We make remote-handling equipment for laboratories and sell it through agents who mount and service it. They ask for an articulated master-slave manipulator that works through the wall of a small hot cell or training cell, above its window.

1. Seven motions are driven by hand alone and copied angle for angle, with the load felt in the hand: side swing, shoulder, elbow, azimuth, tilt, twist and grip. A powered eighth motion offsets the slave sideways against the master.
2. Payload in the tong: 7 kg. Peak joint torques: side swing 120, shoulder 50, elbow 60, azimuth 18, tilt 14 and twist 5 Nm.
3. Reach: at least 1.3 m from the wall's inner face.
4. Least travel: side swing ±80°, shoulder 100°, elbow 100°, azimuth ±150°, tilt 150°, twist ±300°, offset ±25°.
5. Jaws open 60 mm, grip with 60 N and can be left shut without a hand on them.
6. The offset moves at 6°/s from 24 V DC, draws at most 30 W and holds when power fails.
7. The wall is 100 mm thick, with a 130 mm liner, four M6 threads on a 180 mm circle and four M8 on 154 mm. Seal the liner, and leave a seat for a customer's boot on the cell side.
8. At rest the hand is 0.4 to 0.6 m below the liner's axis, and nothing stands more than 0.8 m out from the wall.
9. Unloaded, side swing, shoulder and elbow stay where they are let go. All three can be locked.
10. The tong comes off without opening the arm.
11. Whole mass: at most 50 kg.
12. We need 80 a year. We are a precision machine shop with two fitters, and we can't take on dies or permanent moulds.

**Design reasoning**

**What 7 kg does to each joint**

The load is 69 N. It acts between the jaw pads, 164 mm from the tilt axis, so tilt sees 69 × 0.164 = 11.3 Nm. On a level slave forearm it acts 756 mm from the elbow: 52 Nm. The elbow's drive is led past the shoulder on its own wheel, so the shoulder's drive carries only the load times the upper arm, 69 × 0.4 = 28 Nm. With the arm stretched down and swung out sideways, the load lies 1.13 m from the wall tube's axis: 78 Nm. On a tong turned square to the forearm the load lies 197 mm from the azimuth axis: 13.6 Nm. All are inside the peaks asked for.

**A slave half as long again as its master**

The master has a 265 mm upper arm and 390 mm along the forearm to the wrist; the slave has 400 and 592. With a slave of the master's size, the arm and its 180 mm tong would span 0.84 m and end about 1.15 m inside the wall, which is too short. A master of the slave's size fails too: its shoulder stands 407 mm from the wall, so a level 400 mm arm would drive its elbow cheeks, of 27 mm radius, into the wall. Angles are copied 1:1, so the slave moves 1.5 times as far as the hand, and 7 kg takes about 69 × 1.5 = 104 N of hand.

The master's shoulder hangs 249 mm under the wall tube on a fixed drop arm. With the shoulder at the tube's height, the same pose would leave the hand only 0.24 m below the axis.

**Eleven ropes through a 130 mm liner**

Chain all the way would be simplest. But seven lanes of 3/8 inch chain, each 11.7 mm wide over its pins, take 82 mm side by side and 64 mm in height, which needs a bore of over 100 mm. Standard ball bearings for such a tube, 110 × 140 mm, don't fit the liner. So ropes cross the wall: seven of 2 mm, on idlers 5.1 mm apart, for wrist, azimuth and grip, and four of 3.2 mm for shoulder and elbow.

The main ropes stay within 39.6 mm of the axis. The tube has an 82 mm bore and 90 mm outside, runs in 90 × 115 × 13 bearings, and two of these sit in a 129.8 mm sleeve. An O-ring closes the liner, and a groove 122 mm behind the flange takes the boot.

Shoulder and elbow use chain in the housing, and the elbow also along the arms, where a loop drives an 18-tooth wheel without an anchored end. The 2 mm ropes pull about 1.3 kN together over idlers of 20.5 mm radius, which puts 27 Nm on the elbow's drive. At the 60 Nm peak it then carries 87 Nm. That is 3.2 kN in the chain, which breaks at 9.8, and 3.1 kN in the main rope, which breaks at 7.8. A 2 mm rope breaks at 2.5 kN and would fail here.

**Balance that survives the side swing**

Springs would be lighter than weights. But as the arms swing sideways, gravity's pull in their plane falls toward nothing while a spring's stays. Weights follow gravity at every swing angle. Each is a sand-cast iron shell round a lead ring; the large ring weighs 4.9 kg, and in iron would weigh 3.1. They slide in slots for trimming. A steel bar under the housing's roof and a 10 mm steel motor cover balance the tube's axis.

**Wrist: two motions from four ropes**

Separate tilt and twist ropes would need more pulleys across the tilt axis, in a head 44 mm wide. A bevel differential avoids that: two drums turning together tilt the tong, and turning apart twist it. Only the grip rope crosses, through the hollow shaft.

The drums have a 15 mm rope radius. Under 11.3 Nm each pair differs by 11.3 / 2 / 0.015 = 377 N, so 200 N of preload leaves the return rope just taut. Azimuth ropes run at 22 mm radius with 250 N, which keeps both taut up to 11 Nm. Above that, as with 7 kg on a tong square to the forearm, one goes slack, and pins over the pulleys keep it in its groove. At the 18 Nm peak the tight one carries 0.82 kN.

**The offset drive**

The housing rides on the wall tube's nose. Its gearmotor drives 62 teeth on the tube through an 18-tooth pinion, a ratio of 3.44. The 35 Nm gearhead gives 120 Nm at the tube, and a current trip at 1.2 A limits driving to about 115 Nm and 29 W. A brake holds it without power. With the arm swung fully sideways, 7 kg and the arm need about 92 Nm: above the 70 Nm continuous rating, so only for short moves.

**How the pieces are made**

The housing is sand-cast A356 with 4 mm walls and 1° of draft. Milled from solid, its 413 × 488 × 134 mm envelope would take a 73 kg billet. Upper arms are 40 × 50 × 3 mm 6061 tube, and forearms 40 mm round tube. Cheeks and balance levers are laser cut. Elbow blocks, wrist shells, handle and tong are milled, and the many idlers and spacers turned from bar. Highly loaded small pieces are 7075; the wrist's yoke and shaft are case-hardened 16MnCr5. Bearings, bevel gears, chains, ropes, gearmotor and lead rings are bought.

**Assembly, wiring and service**

The wall unit is fitted first. The housing is built aside with its tube, which then goes through the wall unit, and the slave fork is screwed on from inside the cell. The two arms, built aside with their elbows and wrists, follow, then chains, the ropes' turnbuckles, handle, tong and weights. Each rope is two halves, joined at a turnbuckle, and the wrist ropes are laid in before the wrists are closed; all eleven ropes' turnbuckles lie over the housing's open underside.

24 V enters at the motor cover and passes a fuse, an on-off toggle, a reversing toggle and the trip. The gearmotor has its own limit switches, and there is no board. To change the tong, the fitter backs out one dog screw and turns the tong a quarter turn off its pull rod.

**Check against the brief**

The model that follows still lacks the changes named below, and its release waits for the wrist's bearings and ropes, the guide for the forearms' ropes, the gearhead, the shielding, the weights' guard and the grip rope's bending test.

1. Seven hand motions and a powered offset: met unloaded, with equal drums and sprockets at both ends; missed under 7 kg, where the tilt droops by about 14°.
2. Payload: not shown yet. The torques above are inside the peaks, but the side gears' needle bearings have too little in hand, and 60 N of grip needs a pad friction of 69 / (2 × 60) = 0.57; a load test must follow the bearings' change. Peak torques: tilt's is missed on paper, because 14 Nm puts an estimated 2.4 × 14 / 11.3 = 3.0 kN on the side gears' needle bearings, which bear about 2.6. The yoke needs thicker trunnions with needle bearings that bear well over 3.0 kN; their room in the gears is to be worked out. The others are to be tested, and the gearhead has no margin at 120 Nm: a stronger one must hold the loaded arm, its size to be worked out.
3. Reach: met as the chains are first laid, at about 1.4 m, where the handle comes to the wall. With the chains laid parallel: missed, at about 0.9 m, so it is delivered as first laid.
4. Travel: met, with ±90°, 120°, 120°, ±175°, 170°, ±360° and ±30° in the brief's order. These are the joints' own ranges: at some shoulder angles the handle meets the wall before the elbow's stop. With the shoulder lowered and the elbow folded, the wrist comes where the large weight's guard must stand: the travel and the room for the hand that are left there are to be checked. Beyond about 115° of azimuth the wrist ropes touch in pairs in the forearms, and beyond about 140° they touch the grip rope too and the grip drags, both inside the ±150° asked for: a guide to part them has to be worked out.
5. Grip: 70 mm opening, met. 60 N needs up to about 325 N in the rope and 130 N of hand before friction; to be tested. A knob holds the lever shut.
6. Offset: 24 V, 29 W and a brake: met. 6°/s takes 1,000 × 3.44 = 3,440 rpm of the motor, which its maker must confirm at the rated 70 Nm. The stronger gearmotor must be rated for 92 Nm too; the speed under 92 Nm is to be tested.
7. Wall: met in its sizes. The brief gives no angles for the threads; those drawn, M6 at 45° and M8 at 30° to the vertical, are for the buyer to confirm. The tube's own bore is open, so the cell is sealed only with the boot fitted. There is no shielding in the tube. In a hot cell that exposes the operator, so shielding round the ropes has to be worked out for the cell's sources.
8. Rest position: met, hand 0.49 m down and 0.72 m projection.
9. Balance: about 0.3 Nm is left at shoulder and elbow, and up to 0.8 Nm at the tube, all for friction to hold; to be tested. These values hold as the chains are first laid; relaid parallel, the balance must be set and tested anew. A full offset leaves up to 7.7 Nm: missed without the screwed friction brake, which holds 450 × 0.067 × 0.3 = 9 Nm at an assumed friction of 0.3. If a test shows less, it needs a stronger spring. Locks: met, at every 20° for shoulder and elbow and at seven swing positions.
10. Tong change: met.
11. Mass: estimated at 38 kg, and up to 43 kg when the pieces are added up; to be weighed. The changes may add 7 kg at most, which is still to be shown: lead filling the tube's 82 mm bore through the 100 mm wall would alone weigh 6 kg.
12. No dies or permanent moulds: met. 80 a year: two fitters have about 2 × 1,700 / 80 = 42 hours for each manipulator; to be timed.

I accept these weak spots, except where a change is named here or above:
- The wrist ropes stretch 1 mm per 50 N, so 7 kg droops a level tong by about 14°. This stays open: stiffer ropes or larger drums have to be worked out, unless the buyer allows it.
- The grip rope bends over 16 mm pulleys and is a wearing part. If it breaks, the load drops, so a bending test must set when it is changed, and the buyer must say whether that risk can be run.
- The side gears' needle bearings are close to their limit, an estimated 2.4 kN under 7 kg against 2.6; the thicker trunnions must cure this too.
- The balance weights have no guard, and the large one passes the housing's top corner at 10 mm. It can crush a finger, so a fixed guard must close off both weights' paths, with the offset switch moved outside it, and the tube be balanced anew.
- As the chains are first laid, the slave's upper arm stands 17° and its forearm 52.5° out of parallel with the master's. That phase gives the reach. Relaid parallel, which is easier to work with, the arms reach only about 0.9 m before the handle meets the wall. Whether the first phase suits the operators is still to be asked.

design.py (build123d, millimetres) builds the pieces and their assembly, and ends with product, the parts list, where each made piece names the folder of its shop programs. Its other words: bodies: what moves as one, the first standing still; joins: how the copies of a body hold; joints: a tree, each at 0 in the pose drawn; stops: copies that meet at the end of a range; loops: pins that close a linkage; couples: gears, screws, belts and cables; springs: their two ends; cables: drawn only; order: each copy with the way it comes from, and how far; show: about six seconds of the product at work; stands: false if it is held, hung or bolted down; mounted: what a wall, door or bench holds; hosted: borne by the machine named in part_of; part_of: the larger machine; yearly: how many are made in a year; spec: the ratings, loads, sizes and flows of such a product; drives: what moves each axis; tools: tool points with their payload. Part 1 of 5:

FILE: design.py
"""Articulated through-wall master-slave manipulator: seven hand-driven motions and a powered offset."""
import functools
import math
from contextlib import contextmanager

from build123d import *


# Side view: u runs out of the wall toward the operator, v up from the tube's axis, w toward the near side.

# Wall unit
FLANGE_D, FLANGE_T, FLANGE_HUB_T, FLANGE_BORE = 200, 8, 21.5, 106
COLLAR_D, COLLAR_FROM, COLLAR_TO, COLLAR_BORE = 134, 38, 72, 99
WALL_SCREW_R, INNER_SCREW_R, INNER_SCREW_ANGLES = 90, 77, (60, 120, 240, 300)
SLEEVE_D, SLEEVE_L = 129.8, 142  # bears in a 130 wall liner, whose edge lies 12 from the M8 screws and 25 from the M6
SLEEVE_SCREW_R, SLEEVE_SCREWS, SLEEVE_SCREW_SEAT = 61.2, 8, 12.5
SEAL_AT, BOOT_AT = -24, -122  # grooves for the liner's O-ring and the bead of a cell's boot
SLEEVE_GROOVES = ((BOOT_AT, 3, 62), (SEAL_AT, 2, 62.5))  # middle, half width, floor's radius
TUBE_D, TUBE_BORE, TUBE_FROM, TUBE_SHOULDER = 90, 82, -190, 62
TUBE_BEARING_D, TUBE_BEARING_W = 115, 13  # bearing 61818
TUBE_BEARINGS = (49, 27, -15, -142)  # rear faces along the tube
RING_FROM, RING_SCREW_R, RING_SCREWS = 22, 62, 8
INDEX_AT, INDEX_STEP, INDEX_HOLES = 29, 15, 7
LOCK_W, LOCK_L, LOCK_TOP, LOCK_BOTTOM, LOCK_SCREWS = 28, 32, -68, -91, ((-8, -80), (8, -80))
LOCK_TIP, LOCK_TIP_D = 6, 6
SWING, SWING_PEG_D = 90, 6

# Swing brake. The full offset leaves up to 7.7 N m about the tube; screwed home, the spring puts 450 N on the pad, which holds 9 N m
BRAKE_ANGLE, BRAKE_AT, BRAKE_BORE, BRAKE_THREAD, BRAKE_THREAD_L, BRAKE_TRAVEL = 22, 30, 16, 18, 11, 3
BRAKE_FROM, BRAKE_TO, BRAKE_W, BRAKE_L, BRAKE_SCREWS = 68, 107, 30, 35, ((80, -9), (80, 9))
BRAKE_PAD_L, BRAKE_HEAD_D, BRAKE_HEAD_T = 10, 36, 8
BRAKE_SPRING_D, BRAKE_SPRING_WIRE, BRAKE_SPRING_COILS, BRAKE_SPRING_FREE, BRAKE_SPRING_L = 15.5, 3, 3, 22.2, 22

# Offset drive
MODULE, WHEEL_TEETH, PINION_TEETH, GEAR_FROM, GEAR_TO = 1.5, 62, 18, 82.5, 96
MOTOR_V, MOTOR_FACE, MOTOR_PLATE_T, MOTOR_SCREW_R = MODULE * (WHEEL_TEETH + PINION_TEETH) / 2, 125, 28.5, 20
PINION_W, PINION_HUB_D, PINION_L, PINION_CUP_D, PINION_SCREW_AT = 15, 20, 40.5, 26, 28
MOTOR_PLATE_SCREWS = (44, 78)
WINDOW, WINDOW_RIM = (92, 28, 294, 94), 15
COVER_T, COVER_SCREWS = 10, [(u, v) for u in (100, 193, 286) for v in (21, 101)]
COVER_DOWELS, MOTOR_PLATE_DOWELS, DOWEL_SLOT_DEPTH = ((116, 21), (270, 21)), ((103, 55), (118, 67)), 7  # they fix the gears' centre distance
SOCKET, FUSE, CLIPS_AT = (262, 78), (262, 44), (228, 290)
TRIP_AT, TRIP, TRIP_SCREWS, TRIP_TERMINALS = (212, 61), (42, 28, 12), (-18, 18), (-9, -3, 3, 9)
OFFSET = 30

# Housing
HALF, WALL, PAD, TOP_HALF, DRAFT = 54, 4, 56, 20, 1
BACK, BOTTOM, CREASE, TOP, TOP_BACK, TOP_FRONT, CROTCH, NOSE_R = 66, -43, 28, 195, 82, 351, 272, 44
BALANCE, SHOULDER = (353, 0), (407, -249)
PAD_R, SEAT_D, SEAT_SCREW_R = 34, 46, 27.5
ACCESS_HOLE, TIE_POST, TIE_POST_D, COLLAR_SCREW_AT = (131, 27), (374, -38), 12, 45
SWITCH_AT, SWITCH_W, LABEL_AT, LABEL_W, LABEL = 357, 22, 406, 14, (52, 38)  # down the front face from its top
ARM_LOCK_R, ARM_LOCK_D, ARM_LOCK_STUB, ARM_LOCK_PIN_AT = 36.5, 10, 6, 59.5
ARM_LOCK_NECK_D, ARM_LOCK_NECK = 8, (37.3, 48.7)  # lets the drop chains pass
LOCK_DISC_R, LOCK_DISC, LOCK_NOTCHES = 35, (32, 36.5), 18
SHOULDER_BOSS, SHOULDER_BOSS_R = 47.75, 8.5  # faced inside both flanks
STOP_POST_R, STOP_POST_D, STOP_BOSS = 60, 34, 36

# Balance: the large weight sets 1.53 kg m against the upper arms' 1.53, and the small one 0.87 against the forearms' 0.87; their angles leave 0.3 N m on each.
# With the swing weight and the steel cover, 0.3 to 0.8 N m is left about the tube at no offset, which is less than the drag of the bearings' seals.
WEIGHT_D, WEIGHT_WALL, WEIGHT_EDGE, SMALL_WEIGHT_T, LARGE_WEIGHT_T = 130, 4, 3, 30, 52
WEIGHT_SCREWS, WEIGHT_SCREW_OUT = {SMALL_WEIGHT_T: 35, LARGE_WEIGHT_T: 60}, 16
SMALL_LEAD, LARGE_LEAD, SMALL_HOLLOW = (22, 119.5, 25.5), (25, 114.5, 44), (21.5, 120)  # inner and outer diameter, and the rings' height
SMALL_WEIGHT_TRIM, LARGE_WEIGHT_TRIM = 20, 12  # each weight slides so far along its lever, the large one outward only; 10 trim 0.4 N m at the elbow and 0.6 at the shoulder
SWING_WEIGHT, SWING_WEIGHT_AT, SWING_WEIGHT_SCREWS = (250, 100, 25), 217, (-90, 0, 90)
SHORT_LEVER, LONG_LEVER, LEVER_W, LEVER_T, LEVER_AT, LEVER_DISC_D = 192, 241, 45, 6, 71, 116
SHORT_LEVER_ANGLE, LONG_LEVER_ANGLE, TRIM_R, TRIM = 125.8, 12, 52, 14
HUB_D, HUB_FLATS, HUB_FROM, HUB_BEARING, HUB_BEARING_W, HUB_FLATS_FROM, CAP_THREAD = 25, 22, 19, 51.5, 9, 63, 8
CAP_HOLE_ANGLES = (-130, 50)

# Chain ISO 606 no. 35 (06C) breaks at 9.8 kN. The small ropes' pull puts 27 N m on the elbow's drive, against the load when the arm is stretched out
# and with it when it is folded: 7 kg then make 77 N m, and 2.8 kN in the chain.
CHAIN_PITCH, ROLLER_D, TEETH, TOOTH_T, TIP_R = 9.525, 5.08, 18, 4.3, 29.8
PITCH_R = CHAIN_PITCH / 2 / math.sin(math.pi / TEETH)
INNER_CHAIN, OUTER_CHAIN, SLAVE_CHAIN, SPROCKET_HUB_R = 30.8, 43, 35.5, 22

# Ropes and pivots. Their ball bearings have no cage and a full row of balls. Greatest load and static rating, in kN: 686 0.5 and 0.8, 6800 1.2 and 1.5,
# 6801 1.6 and 1.8, 6901 1.9 and 2.4, 6001 3.7 and 3.9, 6201 4.1 and 4.8, 6805 3.8 (master) or 1.9 (slave) and 4.8, 6905 6.1 and 7.
MAIN_ROPE, DRUM_R, DRUM_FROM, DRUM_TO, DRUM_LANES = 3.2, 26.5, 20.4, 29.4, (23.3, 26.5)
ROPE, IDLER_R, GUIDE_R, LANE, IDLER_PITCH = 2, 20.5, 24.5, 3.9, 5.1
DISH, STACK = IDLER_PITCH - LANE, 3.5 * IDLER_PITCH  # dished idlers draw the ropes together for the forearm's spindle
NIPPLES = {ROPE: (4, 8), MAIN_ROPE: (5.5, 10)}  # swaged stop sleeves: diameter, length
# Neighbouring ropes cross the housing 4 apart in height, so that all seven tensioners lie there, over its open underside, and pass each other.
BALANCE_RADII, FORK_RADII = (IDLER_R, GUIDE_R, IDLER_R, GUIDE_R), (GUIDE_R, IDLER_R, GUIDE_R, GUIDE_R)  # from the middle lane outward
TENSIONER_AT, TENSIONER_L = 145, 130  # each travels up to 126 toward the master and 95 toward the slave
GUARD_T, GUARD_W, GUARD_GAP, GUARD_R, GUARD_ANGLE = 1, 18, 35.8, GUIDE_R + 1.6, 80
MAIN_TENSIONERS_AT, MAIN_TENSIONER_L = {"near": (220, 180), "far": (210, 210)}, 150
ARM_BEARING, SPROCKET_BEARINGS, OUTER_BEARING = 19, (28.15, 39.65), 41.65  # inner faces of the bearings on the master's shoulder pin
WHEEL_BEARINGS, EAR_BEARING = (21.5, 32.65), 43.8  # and on the slave's
SHOULDER_BEARING_W, FORK_BEARING_W = 8, 10  # bearings 6001 and 6201
PIN_D, PIN_PLAY, PIN_HEAD_D, PIN_CENTRE, BUSH_D, SPROCKET_SCREW_R = 12, 0.02, 15.6, 3, 27, 17
PIVOT_SEAT, SHOULDER_SEAT, FORK_SEAT, AZIMUTH_SEAT, HUB_SEAT = ((d - 0.01) / 2 for d in (24, 28, 32, 37, 42))  # light press for bearings 6901, 6001, 6201, 6805 and 6905
NEAR_BUSH_D, BUSH_FLANGE_T, DRIVE_R, DRIVE_HUB_R, SPROCKET_STEP = 31, 5, 19.5, 25, 34

# Arms
ARM_W, ARM_H, ARM_WALL = 40, 50, 3
ARM_MOUTH, ARM_RELIEF, SLAVE_RELIEF, KEEPER_D, KEEPER_OUT = 36, 22, 143, 2, 2.5
WEB_FROM, WEB_L, WEB_T, WEB_V, WEB_PINS = 26, 140, 10, -10, range(36, 160, 30)
WEB_W = ARM_W - 2 * ARM_WALL - 0.3  # leaves 0.15 a side for the epoxy
MASTER_ARM, MASTER_ARM_ANGLE, MASTER_FORE_ANGLE = 265, 23, -11.5
SLAVE_ARM, SLAVE_ARM_ANGLE, SLAVE_FORE_ANGLE = 400, 6, -64
SLAVE_SHOULDER, FORK_GUIDE, FORK_D, FORK_BORE, FORK_GAP, FORK_FLATS = -418, 49, 100, 84, 85.8, 2 * (EAR_BEARING + FORK_BEARING_W)
FORK_HEAD_D, FORK_HEAD_L, FORK_ROOT, FORK_ROOT_HALF, FORK_EAR_R = 115, 15, SLAVE_SHOULDER + FORK_GUIDE + 27, 32, 24
FORK_SCREW_AT, FORK_KEEPER_D, FORK_KEEPER_ANGLE = -170, 4, -128
SHOULDER_RANGE = (-56, 64)  # at the upper stop, the large weight stays a finger's 25 from the housing's front
ELBOW_FOLDED, ELBOW_SWING, SLAVE_ELBOW_ANGLES = 17.5, 120, (22, 182)
ELBOW_PEG_R, ELBOW_PEG_D = 25, 6
BUFFER_SCREWS, BUFFER_STUD, BUFFER_NUT = ((119, -17), (205, -33)), 177, -46.5
BUFFER_HEEL = 32.4  # meets the housing's lip
BUFFER_EDGE = ((117, -34, 2), (178, -50, 6), (227, -39.5, 1.5))
CHEEK_T, CHEEK_GAP, CHEEK_R = 4, 41, 27
WIDE_SPACER = CHEEK_GAP / 2 - 0.1 - STACK + IDLER_PITCH
MASTER_FRONT, MASTER_DROP, SLAVE_FRONT = 103, 26, 132
GUIDES = ((-3, -48), (50, -47))  # the first one's large idlers keep the ropes on the elbow's, right up to the fold
BLOCK_L = {"master": 30, "slave": 60}  # the long slave forearm has its bearings 53 apart
BLOCK_H, BLOCK_SCREWS = 44, [(u, v) for u in (-6, -24) for v in (-17, 17)]
PULLEY, PULLEY_R, PULLEY_LANE = (-7, -35.5), 12.5, 3 * IDLER_PITCH - DISH  # from the block's front face and the forearm's axis
PULLEY_KEEPER_D, PULLEY_KEEPER_L, PULLEY_KEEPER_R, PULLEY_KEEPER_ANGLE = 3, 36, 15.4, 225
PULLEY_CANT, AZIMUTH_R, AZIMUTH_LANES, SPINDLE_BORE = 10, 22, (4.3, 6.5), 22  # canted, each pulley aims its rope at the drum's tangent
AZIMUTH, COLLAR_L, SOCKET_FLOOR, TUBE_SCREW_AT = 175, 25, 9, 18
LUG_ANGLE, LUG_H = 47, 1.5
FORE_D, FORE_WALL, MASTER_FORE, SLAVE_FORE, NECK_SCREW_AT = 40, 2, 242, 415, 12
NECK_SEAT_D, NECK_SEAT_L = 36.4, 23

# Wrist
WRIST, WRIST_R, WRIST_HALF, WRIST_EDGE, NECK_D, NECK_T, CRANK = (45, -33), 24, 22, 10, 44, 5, 38
CRANK_PIN, CRANK_PIN_D, CRANK_PULLEY_R, SHELL_SCREW = (17, -10.5), 6, 10, (40, -8)
CRANK_LANES, CRANK_PULLEY_W, WRIST_ROOM, WRIST_ROOM_D = (11.6, 15.2), 3.3, 18, 32.8
CRANK_BEARING_D, CRANK_BEARING_W = 13, 3.6  # open bearing 686, 3.5 wide, with its shim
NECK_SCREW, NECK_DOWEL = (6, 8), (13.5, 8)  # across, up
TILT, TILT_FROM, TILT_TO, TWIST = -49, -125, 45, 360
SIDE_TEETH, OUTPUT_TEETH, BEVEL_MODULE, GEAR_ROOM_D, GEAR_CUP_W = 35, 16, 1, 36.6, 9
WRIST_DRUM_R, WRIST_LANES, TWIST_PEG_R, WRIST_ANCHOR = 15, (11.9, 15.9), 9.3, 185
GRIP_PULLEY, GRIP_PULLEY_AT, GRIP_PIN_D, GRIP_SLOT = 8, 4.4, 3, 3.2  # set ahead of the tilt axis, so that tilting changes the rope by 1.3 at most
NOSE_D, NOSE_FROM, NOSE_END, SHANK_D, SHANK_END, TILT_SLOT = 17, 20, 42.3, 10, 55, 18
# 7 kg in the level tong put 2.15 kN on the inner needle cup and 1.5 kN on the outer; at rest they bear 6.8 and 5.1 kN.
SHANK_CUP_D, SHANK_CUPS = 14, (19.5, NOSE_END - 10)  # rear faces of an HK1012 and an HK1010
SHANK_BORE, SHANK_FLOOR, SHANK_ROPE_HOLE = 5.1, 20.3, 3
TRUNNION_D, TRUNNION_FROM, TRUNNION_GROUND, TRUNNION_TO, PINION_FLAT, DOG_TIP = 6, 7.6, NOSE_D / 2 + 0.1, WRIST_ROOM + 2.8, 2.8, 2.5

# Handle, along the shank and across it from the wrist's centre
FRAME_FROM, FRAME_T, LEVER_THICK, PIVOT = 37.7, 22, 12, (81, 38)
CLAMP_T, CLAMP_TOP, PINCH_SCREW = 24, 7, (49, -10)
GRIP_ROOT, GRIP_ANGLE, GRIP_L, GRIP_D, STEM_DEPTH = (53.5, 49), 86, 112, 28, 20
ROPE_EYE, KNOB_ANGLE, KNOB_OFFSET, KNOB_THREAD, SLOT_FLOOR, SQUEEZE = (7, -32), -20, 8, 6, 13, 29
EYE_SLOT, EYE_SLOT_END = 2.5, ROPE_EYE[1] + 6
BELL_AT, BELL_L, BELL_THROAT, BELL_R = SHANK_END + 0.2, 8.5, 5.1, 22
CLIP_PIN_D, CLIP_GROOVE_D, CLIP_T = 4, 3.2, 0.6  # groove DIN 6799

# Tong
TONG_FROM, TONG_T, LINK_W, LINK_T, JAW_T, TONG_PIVOT, INNER_PIVOT = NOSE_END + 0.7, 26, 10, 14, 16, 84, 19
LINK_SPAN = 12.7  # takes the spring clip of an ISO 606 no. 40 chain
OUTER_PIVOT = INNER_PIVOT + LINK_SPAN
LINK_L, LINK_OPEN, LINK_SHUT, JAW_L, JAW_TAPER, JAW_FACE, PAD_T, JAW_TIP_T = 46, 29, -16, 56, 20, -4.8, 1.5, 9
SPRING_SEAT, DRAWBAR_D, DRAWBAR_BACK, TONG_SCREW_AT, TONG_PLUG_AT = 52.3, 20, 12, 48.5, 75
STROKE = 2 * INNER_PIVOT * math.tan(math.radians(LINK_OPEN - LINK_SHUT) / 2)
DRAWBAR_PIN = TONG_PIVOT + STROKE / 2
DRAWBAR_FLOOR, BAYONET = 9.5, (9, 3.2)  # the floor behind the cross pin, and its slot for the pull rod's head
ROD_D, ROD_FROM, ROD_SWAGE, ROD_FLAT, ROD_NECK_D, ROD_HEAD_D, ROD_HEAD_L = 5, 36.5, 10, 1.5, 2.8, 7, 3
ROD_KEY_AT, ROD_KEY_D, ROD_KEY_L, ROD_KEY_SPOT_D, ROD_KEY_SPOT_AT = 52.5, 2, 6, 3, 3.2

PEG_PRESS = 0.01  # holes for hardened m6 pegs are reamed this much under size
DOWEL_PLAY, DOWEL_SLOT = 0.03, 2  # where a dowel slides in, its hole is this much wider, and its slot this much longer
EDGE_BREAK = 0.3  # on the cut edges of large pieces that a hand meets
PITCHES = {2.5: 0.45, 3: 0.5, 4: 0.7, 5: 0.8, 6: 1, 8: 1.25}
CLEAR = {3: 3.4, 4: 4.5, 5: 5.5, 6: 6.6, 8: 9}


def polar(r, angle, about=(0, 0)):
    return about[0] + r * math.cos(math.radians(angle)), about[1] + r * math.sin(math.radians(angle))


def bearing_of(a, b):
    """The direction from point a to point b."""
    return math.degrees(math.atan2(b[1] - a[1], b[0] - a[0]))


def tangent(point, centre, r, side):
    """Where a line from the point touches the circle; side 1 lies counter-clockwise of the point."""
    return polar(r, bearing_of(centre, point) + side * math.degrees(math.acos(r / math.dist(point, centre))), centre)


def facing(origin, normal):
    return Location(Plane(origin, z_dir=normal))


def section(*corners):
    """A half section (radius, height) to revolve about Z; a third number chamfers that corner."""
    points = []
    for k, corner in enumerate(corners):
        here = Vector(corner[:2])
        ends = (corners[k - 1], corners[(k + 1) % len(corners)])
        points += [here + (Vector(e[:2]) - here).normalized() * corner[2] for e in ends] if len(corner) > 2 else [here]
    return Plane.XZ * Face(Wire.make_polygon(points))


def outline(*corners):
    """A flat outline; a third number rounds that corner."""
    face = Face(Wire.make_polygon([c[:2] for c in corners]))
    for x, y, r in (c for c in corners if len(c) > 2):
        face = face.fillet_2d(r, [face.vertices().sort_by_distance((x, y, 0))[0]])
    return face if face.normal_at().Z > 0 else -face


def hole(d, depth, sink=0, counterbore=None, point=False, above=0):
    """Cuts a hole down from each location: with a 90 degree sink of that diameter, a counterbore (d, depth) or a drill's point."""
    mouth = [(sink / 2, above), (sink / 2, 0), (d / 2, (d - sink) / 2)] if sink else [(d / 2, above)]
    if counterbore:
        mouth = [(counterbore[0] / 2, above), (counterbore[0] / 2, -counterbore[1]), (d / 2, -counterbore[1])]
    points = [(0, above), *dict.fromkeys(mouth), (d / 2, -depth), (0, -depth - 0.3 * d * point)]
    add(Solid.revolve(section(*points), 360, Axis.Z), mode=Mode.SUBTRACT)


def countersunk(size, depth, deeper=0):
    hole(CLEAR[size], depth, sink=2.24 * size + 0.1 + 2 * deeper)


def tapped(d, length, above=0):
    """A blind thread, drilled 1.6 pitches deeper."""
    core, depth = (d - PITCHES[d]) / 2, length + 1.6 * PITCHES[d]
    points = [(0, above), (d / 2, above), (d / 2, -length), (core, -length), (core, -depth), (0, -depth - 0.6 * core)]
    add(Solid.revolve(section(*points), 360, Axis.Z), mode=Mode.SUBTRACT)


def dowel_slot(first, second):
    """The second dowel of a pair sits in a slot that points at the first, so that their distance is free."""
    with BuildSketch() as slot:
        with Locations(second):
            SlotCenterToCenter(DOWEL_SLOT, 6 + DOWEL_PLAY, rotation=bearing_of(first, second))
    return slot.sketch


def radial(r, z, angles):
    """Locations on a round face about Z, looking outward."""
    return [facing((*polar(r, a), z), (*polar(1, a), 0)) for a in angles]


def involute(radius, pitch_r, thickness):
    """Half the angle that a 20 degree tooth of that thickness takes at a radius, in radians."""
    roll = lambda r: math.tan(a := math.acos(min(pitch_r * math.cos(math.radians(20)) / r, 1))) - a
    return thickness / 2 / pitch_r + roll(pitch_r) - roll(radius)


def spur_gaps(teeth, backlash=0.1):
    """The tooth spaces of a spur gear that has a tooth on +X."""
    r = MODULE * teeth / 2
    root, base = r - 1.25 * MODULE, max(r - 1.25 * MODULE, r * math.cos(math.radians(20)))
    radii = [base + (r + MODULE + 0.2 - base) * k / 5 for k in range(6)]
    half = [180 / teeth - math.degrees(involute(q, r, math.pi * MODULE / 2 - backlash)) for q in radii]
    with BuildSketch() as gap:
        with BuildLine():
            for side in (1, -1):
                Spline([polar(q, side * a) for q, a in zip(radii, half)])
                if base > root:
                    Line(polar(root, side * half[0]), polar(base, side * half[0]))
            Line(polar(root, half[0]), polar(root, -half[0]))
            Line(polar(radii[-1], half[-1]), polar(radii[-1], -half[-1]))
        make_face()
    return [Rot(0, 0, (k + 0.5) * 360 / teeth) * gap.sketch.face() for k in range(teeth)]


@functools.cache
def sprocket_gaps():
    """The roller seats of a sprocket that has one on +X."""
    step, seat = 360 / TEETH, ROLLER_D / 2 + 0.05
    flank, out = CHAIN_PITCH - seat, TIP_R + 0.3
    reach = math.degrees(math.acos((PITCH_R**2 + out**2 - flank**2) / (2 * PITCH_R * out)))
    low = [polar(seat, side * (90 + step / 2), (PITCH_R, 0)) for side in (1, -1)]
    high = [polar(out, side * (step - reach)) for side in (1, -1)]
    with BuildSketch() as gap:
        with BuildLine():
            ThreePointArc(low[0], (PITCH_R - seat, 0), low[1])
            RadiusArc(low[0], high[0], -flank)
            RadiusArc(low[1], high[1], flank)
            Line(*high)
        make_face()
    return [Rot(0, 0, k * step) * gap.sketch.face() for k in range(TEETH)]


def cut_teeth(*lanes):
    for w in lanes:
        extrude([Pos(0, 0, w - TOOTH_T / 2) * gap for gap in sprocket_gaps()], TOOTH_T, dir=(0, 0, 1), mode=Mode.SUBTRACT)


def tooth_rim(w, below=SPROCKET_HUB_R, above=SPROCKET_HUB_R):
    return (below, w - TOOTH_T / 2), (TIP_R, w - TOOTH_T / 2), (TIP_R, w + TOOTH_T / 2), (above, w + TOOTH_T / 2)


DRUM_RIM = ((30, DRUM_FROM, 0.2), (30, DRUM_FROM + 1), (DRUM_R, DRUM_FROM + 1), (DRUM_R, DRUM_TO - 1.2), (30, DRUM_TO - 1.2), (30, DRUM_TO, 0.2))


class Anchor:
    """A rope's end in a drum. Its nipple drops into a pocket under the barrel, and an open slot leads the rope over a radius into its lane.
    The rope comes onto the barrel at that angle, and runs on counter-clockwise for sense 1."""

    def __init__(self, barrel, rope, angle, sense, lane, middle):
        self.barrel, self.rope, self.angle, self.sense, self.lane = barrel, rope, angle, sense, lane
        d, length = NIPPLES[rope]
        self.pocket, self.slot, self.bend = (length + 1, d + 0.2), rope + 0.2, 3 * rope
        self.pocket_floor = round(math.sqrt(barrel**2 - length**2 / 4) - d, 1)
        self.floor = self.pocket_floor + (d - rope) / 2
        reach = barrel + 0.1 - self.bend
        self.turn = math.degrees(math.acos((self.floor - self.bend) / reach))
        self.centre = polar(reach, 90 - self.turn)
        self.pocket_angle = round(angle - sense * self.turn)
        skew = sense * math.degrees(math.atan2(lane - middle, polar(barrel, 90 - self.turn)[0]))
        self.frame = Location(Plane((0, 0, middle), (*polar(sense, self.pocket_angle + 90), 0), (*polar(1, self.pocket_angle), 0))) * Rot(0, 0, skew)

    def ramp(self, share):
        """A point on the slot's rounded floor."""
        return polar(self.bend, 90 - share * self.turn, self.centre)

    def cut(self):
        top, (foot, low) = self.barrel + 8, self.ramp(1)
        with BuildSketch(mode=Mode.PRIVATE) as side:
            with BuildLine():
                Polyline(self.ramp(0), (0, self.floor), (0, top), (foot + self.slot / 2, top), (foot + self.slot / 2, low), (foot, low))
                ThreePointArc(*(self.ramp(share) for share in (0, 0.5, 1)))
            make_face()
        with BuildSketch(mode=Mode.PRIVATE) as pocket:
            RectangleRounded(*self.pocket, self.rope / 2)
        extrude(self.frame * (Plane.XZ * side.sketch), self.slot / 2, both=True, mode=Mode.SUBTRACT)
        extrude(self.frame * Pos(0, 0, self.pocket_floor) * pocket.sketch, top - self.pocket_floor, mode=Mode.SUBTRACT)


def main_anchors(*angles):
    return [Anchor(DRUM_R, MAIN_ROPE, angle, sense, lane, sum(DRUM_LANES) / 2) for angle, sense, lane in zip(angles, (-1, 1), DRUM_LANES)]


HUB_ANCHORS, WHEEL_ANCHORS, DRUM_ANCHORS = main_anchors(0, -140), main_anchors(-140, 90), main_anchors(-105, -135)
AZIMUTH_ANCHORS = [Anchor(AZIMUTH_R - ROPE / 2, ROPE, angle, sense, lane, sum(AZIMUTH_LANES) / 2) for angle, sense, lane in zip((0, 180), (1, -1), AZIMUTH_LANES)]
WRIST_ANCHORS = {arm: [Anchor(WRIST_DRUM_R - ROPE / 2, ROPE, hand * side * WRIST_ANCHOR, hand * side, lane, lane + side) for side, lane in zip((1, -1), WRIST_LANES)]
                 for arm, hand in (("master", 1), ("slave", -1))}


def rope_anchors(anchors):
    for each in anchors:
        each.cut()


def sheave(rope_r, rim_r, half, *hub, at=0):
    """A pulley with a round groove at that height; hub: the corners from the rim's upper edge round to its lower one."""
    groove = ROPE / 2 + 0.1
    mouth = math.sqrt(groove**2 - min(rim_r - rope_r - 0.1, 0) ** 2)
    lips = [(min(rope_r + 0.1, rim_r), at + side * mouth) for side in (-1, 1)]
    with BuildPart() as part:
        with BuildSketch(Plane.XZ):
            with BuildLine():
                ThreePointArc(lips[0], (rope_r - ROPE / 2, at), lips[1])
                Polyline(*dict.fromkeys((lips[1], (rim_r, lips[1][1]), (rim_r, at + half), *hub, (rim_r, at - half), (rim_r, lips[0][1]), lips[0])))
            make_face()
        revolve(axis=Axis.Z)
    return part.part


# ---------------------------------------------------------------- wall unit; Z is the tube's axis

SLEEVE_SCREW_SPOTS = [polar(SLEEVE_SCREW_R, (k + 0.5) * 360 / SLEEVE_SCREWS) for k in range(SLEEVE_SCREWS)]
BRAKE_SCREW_SPOTS = [polar(across, BRAKE_ANGLE + 90, polar(r, BRAKE_ANGLE)) for r, across in BRAKE_SCREWS]


def make_wall_flange():
    hub, bore = COLLAR_D / 2, FLANGE_BORE / 2
    with BuildPart() as part:
        revolve(section((bore, -2, 0.5), (TUBE_BEARING_D / 2 - 0.03, -2, 0.5), (TUBE_BEARING_D / 2 - 0.03, 0), (FLANGE_D / 2, 0, 0.5), (FLANGE_D / 2, FLANGE_T, 1.5),
                        (hub, FLANGE_T), (hub, 13), (hub - 1, 13), (hub - 1, 15.5), (hub, 15.5), (hub, FLANGE_HUB_T, 1), (bore, FLANGE_HUB_T, 0.5)), Axis.Z)
        with Locations((0, 0, FLANGE_T)):
            with PolarLocations(WALL_SCREW_R, 4, 45):
                hole(CLEAR[6], FLANGE_T)
            with Locations([polar(INNER_SCREW_R, a) for a in INNER_SCREW_ANGLES]):
                hole(CLEAR[8], FLANGE_T)
            with PolarLocations(INNER_SCREW_R, 2):  # jacking threads
                hole(6, FLANGE_T)
        with Locations([(*at, FLANGE_HUB_T) for at in SLEEVE_SCREW_SPOTS]):
            hole(CLEAR[4], FLANGE_HUB_T, counterbore=(7.4, FLANGE_HUB_T - SLEEVE_SCREW_SEAT))
        with Locations([facing((*at, 0), (0, 0, -1)) for at in (*LOCK_SCREWS, *BRAKE_SCREW_SPOTS)]):
            countersunk(5, FLANGE_T)
        with BuildSketch(Plane.XY.offset(FLANGE_HUB_T)):  # groove for the swing's stop peg
            SlotArc(Edge.make_three_point_arc(*(polar(RING_SCREW_R, 90 + a) for a in (-SWING, 0, SWING))), SWING_PEG_D + 0.2)
        extrude(amount=-4.5, mode=Mode.SUBTRACT)
    return part.part


def make_wall_sleeve():
    seat, front, rear = (TUBE_BEARING_D - 0.01) / 2, TUBE_BEARINGS[2], TUBE_BEARINGS[3] + TUBE_BEARING_W
    r = SLEEVE_D / 2
    grooves = [corner for at, half, floor in SLEEVE_GROOVES for corner in ((r, at - half, EDGE_BREAK), (floor, at - half), (floor, at + half), (r, at + half, EDGE_BREAK))]
    with BuildPart() as part:
        revolve(section((seat, -SLEEVE_L, 0.5), (r, -SLEEVE_L, 2), *grooves, (r, 0, 0.5), (seat, 0, 0.5), (seat, front), (54, front), (54, rear), (seat, rear)), Axis.Z)
        with Locations(SLEEVE_SCREW_SPOTS):
            tapped(4, 9.5)
    return part.part


TUBE_SLIDING_D, TUBE_PRESS_D, TUBE_PRESS_FROM = TUBE_D - 0.02, TUBE_D + 0.02, TUBE_BEARINGS[1] - 1


def connection_tube_blank(stock):
    tip, slide, seat = MODULE * (WHEEL_TEETH + 2) / 2, TUBE_SLIDING_D / 2 + stock, TUBE_PRESS_D / 2 + stock
    with BuildPart() as part:
        revolve(section((TUBE_BORE / 2, TUBE_FROM), (slide, TUBE_FROM, 1 + stock), (slide, TUBE_PRESS_FROM - 1), (seat, TUBE_PRESS_FROM), (seat, TUBE_SHOULDER),
                        (tip, TUBE_SHOULDER), (tip, TUBE_SHOULDER + 3), (44, TUBE_SHOULDER + 3),
                        (44, GEAR_FROM), (tip, GEAR_FROM), (tip, GEAR_TO), (TUBE_BORE / 2, GEAR_TO)), Axis.Z)
    return part.part


def make_connection_tube(stock=0):
    with BuildPart() as part:
        add(connection_tube_blank(stock))
        extrude([Pos(0, 0, GEAR_FROM) * gap for gap in spur_gaps(WHEEL_TEETH)], GEAR_TO - GEAR_FROM, dir=(0, 0, 1), mode=Mode.SUBTRACT)
        with Locations(radial(TUBE_D / 2 + stock, FORK_SCREW_AT, range(0, 360, 60))):
            hole(4, 6)
    return part.part


def sleeve(bore, outside, length, *chamfer):
    with BuildPart() as part:
        revolve(section((bore / 2, 0, *chamfer), (outside / 2, 0), (outside / 2, length), (bore / 2, length, *chamfer)), Axis.Z)
    return part.part


def tube_spacer(k):
    return sleeve(TUBE_D + 0.1, 97, TUBE_BEARINGS[k] - TUBE_BEARINGS[k + 1] - TUBE_BEARING_W, 0.5)


def make_collar_spacer():
    return tube_spacer(0)


def make_flange_spacer():
    return tube_spacer(1)


def make_sleeve_spacer():
    return tube_spacer(2)


def make_outer_spacer():
    return sleeve(108, TUBE_BEARING_D - 0.1, TUBE_BEARINGS[0] - TUBE_BEARINGS[1] - TUBE_BEARING_W, 0.5)


def make_index_ring():
    seat = TUBE_BEARING_D / 2
    with BuildPart() as part:
        revolve(section((FLANGE_BORE / 2, RING_FROM, 0.5), (COLLAR_D / 2, RING_FROM, 0.5), (COLLAR_D / 2, COLLAR_FROM, 0.5), (seat, COLLAR_FROM, 0.5),
                        (seat, TUBE_BEARINGS[1]), (FLANGE_BORE / 2, TUBE_BEARINGS[1])), Axis.Z)
        with Locations([facing((*polar(RING_SCREW_R, (k + 0.5) * 360 / RING_SCREWS), RING_FROM), (0, 0, -1)) for k in range(RING_SCREWS)]):
            hole(CLEAR[4], COLLAR_FROM - RING_FROM, counterbore=(7.4, 4.3))
        with Locations(facing((0, RING_SCREW_R, RING_FROM), (0, 0, -1))):  # stop peg
            hole(SWING_PEG_D - PEG_PRESS, 12.6, point=True)
        with Locations(radial(COLLAR_D / 2, INDEX_AT, [-90 + INDEX_STEP * (k - INDEX_HOLES // 2) for k in range(INDEX_HOLES)])):
            hole(LOCK_TIP_D, LOCK_TIP + 0.3)
    return part.part


def make_lock_block():
    with BuildPart() as part:
        extrude(Pos(0, 0, FLANGE_T) * outline((-LOCK_W / 2, LOCK_BOTTOM, 1), (LOCK_W / 2, LOCK_BOTTOM, 1), (LOCK_W / 2, LOCK_TOP, 1), (-LOCK_W / 2, LOCK_TOP, 1)), LOCK_L)
        with Locations([facing((*at, FLANGE_T), (0, 0, -1)) for at in LOCK_SCREWS]):
            tapped(5, 10)
        with Locations(facing((0, LOCK_BOTTOM, INDEX_AT), (0, -1, 0))):
            hole(8, LOCK_TOP - LOCK_BOTTOM)
    return part.part


def make_lock_pin():
    """Z runs from the tip down to the ball."""
    with BuildPart() as part:
        revolve(section((0, 0), (LOCK_TIP_D / 2 - 0.05, 0, 0.6), (LOCK_TIP_D / 2 - 0.05, LOCK_TIP), (4, LOCK_TIP, 0.5), (4, 22, 0.8), (2.8, 22), (2.8, 46), (0, 46)), Axis.Z)
        with Locations((0, 0, 47)):
            Sphere(4.5)
        split(bisect_by=Plane.XY.offset(51), keep=Keep.BOTTOM)
    return part.part


def make_brake_block():
    """X points away from the tube."""
    with BuildPart() as part:
        with BuildSketch(Plane.XY.offset(FLANGE_T)):
            with Locations((BRAKE_FROM, 0)):
                RectangleRounded(BRAKE_TO - BRAKE_FROM, BRAKE_W, 1, align=(Align.MIN, Align.CENTER))
        extrude(amount=BRAKE_L)
        with Locations([facing((*at, FLANGE_T), (0, 0, -1)) for at in BRAKE_SCREWS]):
            tapped(5, 10)
        with Locations(facing((BRAKE_TO, 0, BRAKE_AT), (1, 0, 0))):
            hole(BRAKE_BORE, BRAKE_TO - BRAKE_FROM)
            hole(BRAKE_THREAD - 1, BRAKE_THREAD_L + 4, counterbore=(BRAKE_THREAD, BRAKE_THREAD_L + 2))
    return part.part


def make_brake_pad():
    r = BRAKE_BORE / 2 - 0.08
    with BuildPart() as part:
        revolve(section((0, 0), (r, 0, 1), (r, BRAKE_PAD_L), (0, BRAKE_PAD_L)), Axis.Z)
    return part.part


def make_brake_spring():
    return sleeve(BRAKE_SPRING_D - 2 * BRAKE_SPRING_WIRE, BRAKE_SPRING_D, BRAKE_SPRING_L)


def brake_screw_blank():
    r, head, top = BRAKE_THREAD / 2, BRAKE_THREAD_L, BRAKE_THREAD_L + BRAKE_HEAD_T
    with BuildPart() as part:
        revolve(section((0, 0), (r, 0, 0.7), (r, head - 2.5), (r - 0.8, head - 2.5), (r - 0.8, head), (BRAKE_HEAD_D / 2, head, 0.5), (BRAKE_HEAD_D / 2, top, 0.5), (0, top)), Axis.Z)
    return part.part


def make_brake_screw():
    """Its lobed head seats on the block before the spring is solid."""
    with BuildPart() as part:
        add(brake_screw_blank())
        with BuildSketch(Plane.XY.offset(BRAKE_THREAD_L)):
            with PolarLocations(BRAKE_HEAD_D / 2 + 3, 6):
                Circle(6)
        extrude(amount=BRAKE_HEAD_T, mode=Mode.SUBTRACT)
    return part.part


FORK_KEEPER = polar(GUIDE_R + 1.5 + FORK_KEEPER_D / 2, FORK_KEEPER_ANGLE, (SLAVE_SHOULDER + FORK_GUIDE, 0))


def make_slave_fork():
    guide, end = SLAVE_SHOULDER + FORK_GUIDE, SLAVE_SHOULDER - FORK_EAR_R
    half = [(FORK_EAR_R, end, FORK_EAR_R - 2), (FORK_ROOT_HALF, guide - 16, 20), (FORK_ROOT_HALF, FORK_ROOT, 9), (60, FORK_ROOT), (60, 0)]
    with BuildPart() as part:
        add(slave_fork_blank())
        with BuildSketch(Plane.XZ):  # the gap between the ears, and their outer faces
            with Locations((0, FORK_ROOT)):
                RectangleRounded(FORK_GAP, 200, 9, align=(Align.CENTER, Align.MAX))
                with GridLocations(FORK_FLATS + 10, 0, 2, 1):
                    Rectangle(10, 300)
        extrude(amount=FORK_D, both=True, mode=Mode.SUBTRACT)
        with BuildSketch(Plane.YZ):  # the ears' outline
            add(outline(*half, *((-v, u, *r) for v, u, *r in half[::-1])))
        extrude(amount=FORK_D, both=True, mode=Mode.INTERSECT)
        for side in (1, -1):
            with Locations(facing((side * FORK_FLATS / 2, 0, SLAVE_SHOULDER), (side, 0, 0))):
                hole(28, 12, counterbore=(2 * FORK_SEAT, FORK_BEARING_W))
        with Locations(facing((FORK_FLATS / 2, 0, guide), (1, 0, 0))):
            hole(PIN_D, FORK_FLATS)
        with Locations(facing((FORK_FLATS / 2, FORK_KEEPER[1], FORK_KEEPER[0]), (1, 0, 0))):
            hole(FORK_KEEPER_D, FORK_FLATS)
        with Locations(radial(FORK_D / 2, FORK_SCREW_AT, range(0, 360, 60))):
            countersunk(4, 7, deeper=1)
    return part.part


def slave_fork_blank():
    start, end, neck = TUBE_BEARINGS[3], SLAVE_SHOULDER - FORK_EAR_R - 1, FORK_ROOT + FORK_HEAD_L
    with BuildPart() as part:
        revolve(section((FORK_BORE / 2, end), (FORK_HEAD_D / 2, end), (FORK_HEAD_D / 2, neck), (FORK_D / 2, neck + FORK_HEAD_L), (FORK_D / 2, start, 1.5),
                        (TUBE_D / 2 + 0.02, start, 0.5), (TUBE_D / 2 + 0.02, TUBE_FROM - 1), (FORK_BORE / 2, TUBE_FROM - 1)), Axis.Z)
    return part.part


# ---------------------------------------------------------------- housing; X, Y, Z are u, v, w

FRONT_FOOT = tangent((TOP_FRONT, TOP), SHOULDER, NOSE_R, -1)
BACK_FOOT = tangent((CROTCH, BOTTOM), SHOULDER, NOSE_R, 1)
FRONT_ANGLE = bearing_of((TOP_FRONT, TOP), FRONT_FOOT)
ARM_UP, ARM_DOWN = (MASTER_ARM_ANGLE + 180 + end for end in SHOULDER_RANGE)
STOP_POST = polar((ARM_H + STOP_POST_D) / 2, ARM_UP - 90, polar(STOP_POST_R, ARM_UP, SHOULDER))
ARM_LOCK_ANGLE = (SHORT_LEVER_ANGLE + LONG_LEVER_ANGLE) / 2 + 11 * 180 / LOCK_NOTCHES  # both hubs show a notch here, and the long lever never passes over the knob
ARM_LOCK = polar(ARM_LOCK_R, ARM_LOCK_ANGLE, BALANCE)
PLATE_FOOT = Location(Plane((PAD, -MOTOR_V, MOTOR_PLATE_T - MOTOR_FACE), x_dir=(0, 0, 1), z_dir=(-1, 0, 0)))  # the cover's inner face, as the motor plate sees it
COVER_SLOT, PLATE_SLOT = Pos(0, 0, -PAD) * dowel_slot(*COVER_DOWELS), PLATE_FOOT * dowel_slot(*MOTOR_PLATE_DOWELS)


def on_front(down, w):
    """A place on the housing's drafted front face: Z out of it, Y up it."""
    lean = math.copysign(DRAFT, w)
    return Pos(*polar(down, FRONT_ANGLE, (TOP_FRONT, TOP))) * Rot(0, 0, FRONT_ANGLE + 90) * Rot(0, 90 - lean, 0) * Pos(-w, 0, 0)


def housing_outline():
    with BuildSketch() as side:
        with BuildLine():
            Polyline(BACK_FOOT, (CROTCH, BOTTOM), (BACK, BOTTOM), (BACK, CREASE + 15), (TOP_BACK, TOP), (TOP_FRONT, TOP), FRONT_FOOT)
            ThreePointArc(FRONT_FOOT, polar(NOSE_R, -90, SHOULDER), BACK_FOOT)
        make_face()
        fillet(side.vertices().group_by(Axis.Y)[-1], 10)
        fillet(side.vertices().sort_by_distance((BACK, CREASE + 15, 0))[0], 100)
        fillet([side.vertices().sort_by_distance((u, BOTTOM, 0))[0] for u in (BACK, CROTCH)], 5)
    return side.sketch.face()


def drafted(face, half):
    """A flat outline drawn out to both sides of the parting, with draft."""
    one = Solid.extrude_taper(face if face.normal_at().Z > 0 else -face, (0, 0, half), DRAFT)
    return one + one.mirror(Plane.XY)


def pad(face, top, length):
    """A raised pad on a flank, whose top is the outline at that w."""
    way = math.copysign(1, top)
    foot = Face(face.outer_wire().offset_2d(length * math.tan(math.radians(2))))
    return Solid.extrude_taper(Pos(0, 0, top - way * length) * (foot if foot.normal_at().Z * way > 0 else -foot), (0, 0, way * length), 2)


def housing_body(side, less, edge):
    """The side view drawn out both ways with draft, narrowed above the crease, and rounded along both flanks."""
    half, top = HALF - less, TOP_HALF - less - 2
    with BuildPart() as body:
        add(drafted(side, HALF + 1))
        extrude(Plane.YZ * outline((-400, -half), (CREASE, -half, 30), (TOP + 10, -top), (TOP + 10, top), (CREASE, half, 30), (-400, half)), 600, both=True, mode=Mode.INTERSECT)
        flanks = body.faces().filter_by(lambda f: abs(f.normal_at().Z) > 0.9)
        fillet([e for f in flanks for e in f.edges() if sum(e in g.edges() for g in flanks) == 1], edge)
    return body.part


def disc(r, centre):
    return Pos(*centre) * Face(Wire.make_circle(r))


def window(grow):
    u0, v0, u1, v1 = WINDOW
    return outline(*((u, v, 8 + grow / 2) for u, v in ((u0 - grow, v0 - grow), (u1 + grow, v0 - grow), (u1 + grow, v1 + grow), (u0 - grow, v1 + grow))))


@functools.cache
def housing_outside(stock=0):
    """The housing as one solid block; stock stands on the faces that are machined."""
    with BuildPart() as part:
        add(housing_body(housing_outline(), 0, 2))
        with BuildPart() as collar:
            with Locations(facing((COLLAR_FROM - 3 * stock, 0, 0), (1, 0, 0))):
                Cylinder(COLLAR_D / 2, 60, align=(Align.CENTER, Align.CENTER, Align.MIN))
            rear = COLLAR_FROM - (2 * stock if stock else 5)
            add(drafted(outline((rear, -90), (COLLAR_TO, -90), (COLLAR_TO, 90), (rear, 90)), 70), mode=Mode.INTERSECT)
        add([pad(disc(PAD_R, BALANCE), side * (PAD + stock), 12 + stock) for side in (1, -1)])
        add(pad(window(WINDOW_RIM), -PAD - stock, 26 + stock))
        add(pad(disc(10, ARM_LOCK), -PAD - stock, 4 + stock))
    return part.part

@functools.cache
def housing_room(stock=0, reach=25):
    """The core: the room inside, open below and behind the drop arm, with the far side's window."""
    lip = polar(BUFFER_HEEL + 0.3, ARM_DOWN + 90, SHOULDER)
    back = bearing_of(BACK_FOOT, (CROTCH, BOTTOM)) + 90
    with BuildSketch() as side:
        add(housing_outline())
        offset(amount=-WALL, kind=Kind.INTERSECTION)
        add(outline((BACK + WALL, 0), (BACK + WALL, BOTTOM - reach - 10), (CROTCH - reach / 2, BOTTOM - reach - 10), polar(reach, back, BACK_FOOT),
                    polar(NOSE_R + reach, ARM_DOWN - 15, SHOULDER), polar(NOSE_R + reach, ARM_DOWN, lip), lip, (CROTCH + 50, 0)))
    with BuildPart() as part:
        add(housing_body(side.sketch.face(), WALL, 3))
        add(pad(window(-1), -PAD - reach, PAD + reach - 20))
        with Locations((*STOP_POST, STOP_BOSS)):  # boss for the stop post
            Cone(8.5, 9, HALF - STOP_BOSS, align=(Align.CENTER, Align.CENTER, Align.MIN), mode=Mode.SUBTRACT)
        with Locations([facing((*SHOULDER, side * (SHOULDER_BOSS - stock)), (0, 0, side)) for side in (1, -1)]):
            Cone(SHOULDER_BOSS_R, SHOULDER_BOSS_R + 0.2, 8, align=(Align.CENTER, Align.CENTER, Align.MIN), mode=Mode.SUBTRACT)
    return part.part


@functools.cache
def make_housing():
    with BuildPart() as part:
        add(housing_outside())
        add(housing_room(), mode=Mode.SUBTRACT)
        with Locations(facing((COLLAR_FROM, 0, 0), (-1, 0, 0))):
            hole(TUBE_BEARING_D, TUBE_SHOULDER - COLLAR_FROM, sink=TUBE_BEARING_D + 1)
            hole(COLLAR_BORE, COLLAR_TO + 2 - COLLAR_FROM)
            with PolarLocations(RING_SCREW_R, RING_SCREWS, 180 / RING_SCREWS):
                tapped(4, 10)
        for side in (1, -1):
            with Locations(facing((*BALANCE, side * PAD), (0, 0, side))):
                hole(SEAT_D, 14, sink=SEAT_D + 1)
            with Locations([facing((*polar(SEAT_SCREW_R, 30 + 60 * k, BALANCE), side * PAD), (0, 0, side)) for k in range(6)]):
                hole(3, 10)
            with Locations(facing((*SHOULDER, side * HALF), (0, 0, side))):
                hole(PIN_D, HALF - SHOULDER_BOSS)
            with Locations(facing((*TIE_POST, side * HALF), (0, 0, side))):
                hole(CLEAR[6], WALL)
        with Locations((*ACCESS_HOLE, HALF)):  # reaches the rope tensioners
            hole(10, WALL + 2)
        with Locations((COLLAR_SCREW_AT, 0, COLLAR_D / 2)):
            hole(5, 12)
        with Locations(facing((*STOP_POST, -HALF), (0, 0, -1))):
            hole(CLEAR[8], WALL)
        with Locations(facing((*STOP_POST, STOP_BOSS), (0, 0, -1))):
            tapped(8, 12)
        with Locations([facing((SWING_WEIGHT_AT + u, TOP, 0), (0, 1, 0)) for u in SWING_WEIGHT_SCREWS]):
            countersunk(5, WALL + 1)
        with Locations(facing((*ARM_LOCK, -PAD), (0, 0, -1))):
            hole(ARM_LOCK_D, 2 * PAD, sink=ARM_LOCK_D + 1)
        with Locations(facing((*COVER_DOWELS[0], -PAD), (0, 0, -1))):
            hole(6, 8)
        extrude(COVER_SLOT, DOWEL_SLOT_DEPTH, mode=Mode.SUBTRACT)
        for u, v in COVER_SCREWS:
            with Locations(facing((u, v, -PAD), (0, 0, -1))):
                hole(5, 8) if v < CREASE else tapped(5, 8)
        with Locations([on_front(SWITCH_AT, w) for w in (SWITCH_W, -SWITCH_W)]):
            hole(6.2, WALL + 1, above=1)
    return part.part


def make_name_plate():
    with BuildPart() as part:
        with BuildSketch():
            RectangleRounded(*LABEL, 1.5)
        extrude(amount=0.8)
    return part.part


def make_swing_weight():
    """Hangs under the housing's roof, and balances the master arm about the tube."""
    with BuildPart() as part:
        Box(*SWING_WEIGHT, align=(Align.CENTER, Align.MAX, Align.CENTER))
        with Locations([facing((u, 0, 0), (0, 1, 0)) for u in SWING_WEIGHT_SCREWS]):
            tapped(5, 13.5)
    return part.part


def make_tie_post():
    """Faced to the casting's inside width."""
    half = HALF - WALL
    with BuildPart() as part:
        revolve(section((0, -half), (TIE_POST_D / 2, -half, 0.5), (TIE_POST_D / 2, half, 0.5), (0, half)), Axis.Z)
        with Locations([facing((0, 0, side * half), (0, 0, side)) for side in (1, -1)]):
            tapped(6, 18)
    return part.part


def make_stop_post():
    """Spans the housing, and is faced to suit; the upper arm meets its thick middle."""
    far, r = WALL - HALF, STOP_POST_D / 2
    with BuildPart() as part:
        revolve(section((4.25, far), (8, far, 0.5), (8, -ARM_W / 2), (r, -ARM_W / 2, 1), (r, ARM_W / 2, 1), (8, ARM_W / 2), (8, STOP_BOSS, 0.5), (4.25, STOP_BOSS)), Axis.Z)
    return part.part


def make_motor_cover():
    """A steel plate: it holds the actuator stiffly, and sets its weight against the small weight's on the other flank."""
    with BuildPart() as part:
        extrude(window(WINDOW_RIM), COVER_T)
        with Locations((0, 0, COVER_T)):
            with Locations(COVER_SCREWS):
                hole(CLEAR[5], COVER_T)
            with Locations([(MOTOR_FACE - MOTOR_PLATE_T / 2, v) for v in MOTOR_PLATE_SCREWS]):
                hole(CLEAR[6], COVER_T)
            with Locations(*COVER_DOWELS, *MOTOR_PLATE_DOWELS):
                hole(6, COVER_T)
            with Locations(SOCKET):
                hole(8, COVER_T)
            with Locations(FUSE):
                hole(12, COVER_T)
            with Locations([(TRIP_AT[0], TRIP_AT[1] + v) for v in TRIP_SCREWS]):
                tapped(3, 6)
    return part.part


def make_motor_plate():
    """Carries the gearmotor, and the pinion in two needle cups."""
    with BuildPart() as part:
        extrude(outline((-27, -26, 12), (PAD, -26), (PAD, 28), (-27, 28, 12)), MOTOR_PLATE_T)
        with Locations((0, 0, MOTOR_PLATE_T)):
            hole(32, 3.5, sink=33)
            hole(PINION_CUP_D, MOTOR_PLATE_T)
        with Locations([facing((*polar(MOTOR_SCREW_R, 45 + 90 * k), 0), (0, 0, -1)) for k in range(4)]):
            hole(CLEAR[5], MOTOR_PLATE_T, counterbore=(9, 5.5))
        with Locations(facing((0, 28, PINION_SCREW_AT - PINION_W - 0.5), (0, 1, 0))):  # reaches the pinion's set screw
            hole(5, 20)
        with Locations([facing((PAD, v - MOTOR_V, MOTOR_PLATE_T / 2), (1, 0, 0)) for v in MOTOR_PLATE_SCREWS]):
            tapped(6, 14)
        with Locations(PLATE_FOOT * facing((*MOTOR_PLATE_DOWELS[0], 0), (0, 0, -1))):
            hole(6, 8, point=True)
        extrude(PLATE_SLOT, DOWEL_SLOT_DEPTH, mode=Mode.SUBTRACT)
    return part.part


def pinion_blank(stock):
    tip, hub = MODULE * (PINION_TEETH + 2) / 2, PINION_HUB_D / 2 + stock
    with BuildPart() as part:
        revolve(section((6, 0, 0.5), (tip, 0), (tip, PINION_W), (hub, PINION_W), (hub, PINION_L, 0.5 + stock), (6, PINION_L, 0.5)), Axis.Z)
    return part.part


def make_pinion(stock=0):
    with BuildPart() as part:
        add(pinion_blank(stock))
        extrude(spur_gaps(PINION_TEETH), PINION_W, dir=(0, 0, 1), mode=Mode.SUBTRACT)
        extrude(outline((0, -2), (7.8, -2), (7.8, 2), (0, 2)), PINION_L, mode=Mode.SUBTRACT)  # keyway DIN 6885, 4 x 4
        with Locations(radial(PINION_HUB_D / 2 + stock, PINION_SCREW_AT, [90 - 180 / PINION_TEETH])):
            hole(4, 6)
    return part.part


# ---------------------------------------------------------------- balance; Z is the shaft

def make_bearing_flange():
    with BuildPart() as part:
        revolve(section((HUB_SEAT, PAD - 5, 0.5), (SEAT_D / 2 - 0.01, PAD - 5, 0.5), (SEAT_D / 2 - 0.01, PAD), (33, PAD), (33, PAD + 6, 1), (16.5, PAD + 6),
                        (16.5, HUB_BEARING + HUB_BEARING_W), (HUB_SEAT, HUB_BEARING + HUB_BEARING_W)), Axis.Z)
        with Locations((0, 0, PAD + 6)):
            with PolarLocations(SEAT_SCREW_R, 6, 30):
                countersunk(3, 6)
    return part.part


HUB_END = LEVER_AT + LEVER_T - 0.2
LOCK_NOTCH_SPOTS = [polar(ARM_LOCK_R, ARM_LOCK_ANGLE - SHORT_LEVER_ANGLE + k * 360 / LOCK_NOTCHES) for k in range(LOCK_NOTCHES)]


def balance_hub_blank():
    with BuildPart() as part:
        revolve(section((8, HUB_FROM, 0.5), (16, HUB_FROM, 0.5), (16, DRUM_FROM), *DRUM_RIM, (16, DRUM_TO), (16, LOCK_DISC[0]), *((LOCK_DISC_R, w) for w in LOCK_DISC), (16, LOCK_DISC[1]),
                        *tooth_rim(OUTER_CHAIN, 16, 14), (14, HUB_BEARING), (HUB_D / 2, HUB_BEARING),
                        (HUB_D / 2, HUB_END, 0.5), (9, HUB_END), (9, 68), (8.5, 68), (8.5, 66.4), (8, 66.4)), Axis.Z)
    return part.part


def make_balance_hub():
    with BuildPart() as part:
        add(balance_hub_blank())
        cut_teeth(OUTER_CHAIN)
        with Locations([(0, side * (HUB_FLATS / 2 + 2), HUB_FLATS_FROM) for side in (1, -1)]):
            Box(HUB_D, 4, HUB_END - HUB_FLATS_FROM, align=(Align.CENTER, Align.CENTER, Align.MIN), mode=Mode.SUBTRACT)
        with Locations((0, 0, LOCK_DISC[1])):
            with Locations(LOCK_NOTCH_SPOTS):
                hole(ARM_LOCK_D + 0.2, LOCK_DISC[1] - LOCK_DISC[0])
        rope_anchors(HUB_ANCHORS)
    return part.part


ARM_LOCK_PIN = 180 - math.degrees(math.asin((PAD_R - 1 + 1.5) / ARM_LOCK_R))  # each way, its cross pin meets the bearing flange here
ARM_LOCK_RING, LOCK_KNOB_T, LOCK_KNOB_FLAT = 3 - PAD, 7, 1.5  # the stub takes a knob for 6 mm D-shafts


def arm_lock_blank(stock=0):
    r, stub = ARM_LOCK_D / 2 - 0.02 + stock, ARM_LOCK_STUB / 2
    necks = [corner for side in (-1, 1) for a, b in [sorted(side * w for w in ARM_LOCK_NECK)] for corner in ((r, a), (ARM_LOCK_NECK_D / 2, a, 0.4), (ARM_LOCK_NECK_D / 2, b, 0.4), (r, b))]
    with BuildPart() as part:
        revolve(section((0, 1 - LEVER_AT), (stub, 1 - LEVER_AT, 0.5), (stub, 0.2 - PAD), (r, 0.2 - PAD), (r, ARM_LOCK_RING - 1), (3.75, ARM_LOCK_RING - 1), (3.75, ARM_LOCK_RING + 1), (r, ARM_LOCK_RING + 1),
                        *necks, (r, PAD - 0.2, 0.3 + stock), (0, PAD - 0.2)), Axis.Z)
    return part.part


def make_arm_lock(stock=0):
    """A rod borne in both flanks. Its flats, toward -X, let the hubs' discs pass; turned round, it fills a notch in each and locks shoulder and elbow.
    60 N m is 1.7 kN on it, and 550 MPa at a neck."""
    with BuildPart() as part:
        add(arm_lock_blank(stock))
        with Locations([(LOCK_DISC_R + 0.5 - ARM_LOCK_R, 0, side * sum(LOCK_DISC) / 2) for side in (1, -1)]):
            Box(ARM_LOCK_D, 2 * ARM_LOCK_D, 7, align=(Align.MAX, Align.CENTER, Align.CENTER), mode=Mode.SUBTRACT)
        with Locations((-LOCK_KNOB_FLAT, 0, 1 - LEVER_AT)):
            Box(ARM_LOCK_D, ARM_LOCK_D, LOCK_KNOB_T, align=(Align.MAX, Align.CENTER, Align.MIN), mode=Mode.SUBTRACT)
        with Locations(radial(ARM_LOCK_STUB / 2, -ARM_LOCK_PIN_AT, [-ARM_LOCK_PIN])):
            hole(3, ARM_LOCK_STUB)
    return part.part


def make_balance_pin(stock=0):
    half = LEVER_AT + LEVER_T - CAP_THREAD - 0.3  # shut in by the dome caps
    r = (PIN_D - PIN_PLAY) / 2 + stock
    with BuildPart() as part:
        revolve(section((0, -half), (r, -half, 1 + stock), (r, half, 1 + stock), (0, half)), Axis.Z)
    return part.part


def make_hub_collar():
    return sleeve(HUB_D + 0.1, 28.4, HUB_FLATS_FROM - HUB_BEARING - HUB_BEARING_W)


def hub_eye():
    with BuildSketch() as eye:
        Circle(HUB_D / 2 + 0.15)
        Rectangle(30, HUB_FLATS + 0.2, mode=Mode.INTERSECT)
    return eye.sketch


def make_lever_ring():
    return sleeve(HUB_D + 0.2, 42, LEVER_AT - HUB_FLATS_FROM, 0.5)


def make_lever_arm():
    with BuildPart() as part:
        with BuildSketch():
            Circle(21)
            with Locations((TRIM_R, 0)):
                Circle(11)
            spread = math.degrees(math.acos(10 / TRIM_R))
            add(outline(polar(21, -spread), polar(11, -spread, (TRIM_R, 0)), polar(11, spread, (TRIM_R, 0)), polar(21, spread)))
            add(hub_eye(), mode=Mode.SUBTRACT)
            with Locations((TRIM_R, 0)):
                Circle(4, mode=Mode.SUBTRACT)
        extrude(amount=LEVER_AT - HUB_FLATS_FROM)
    return part.part
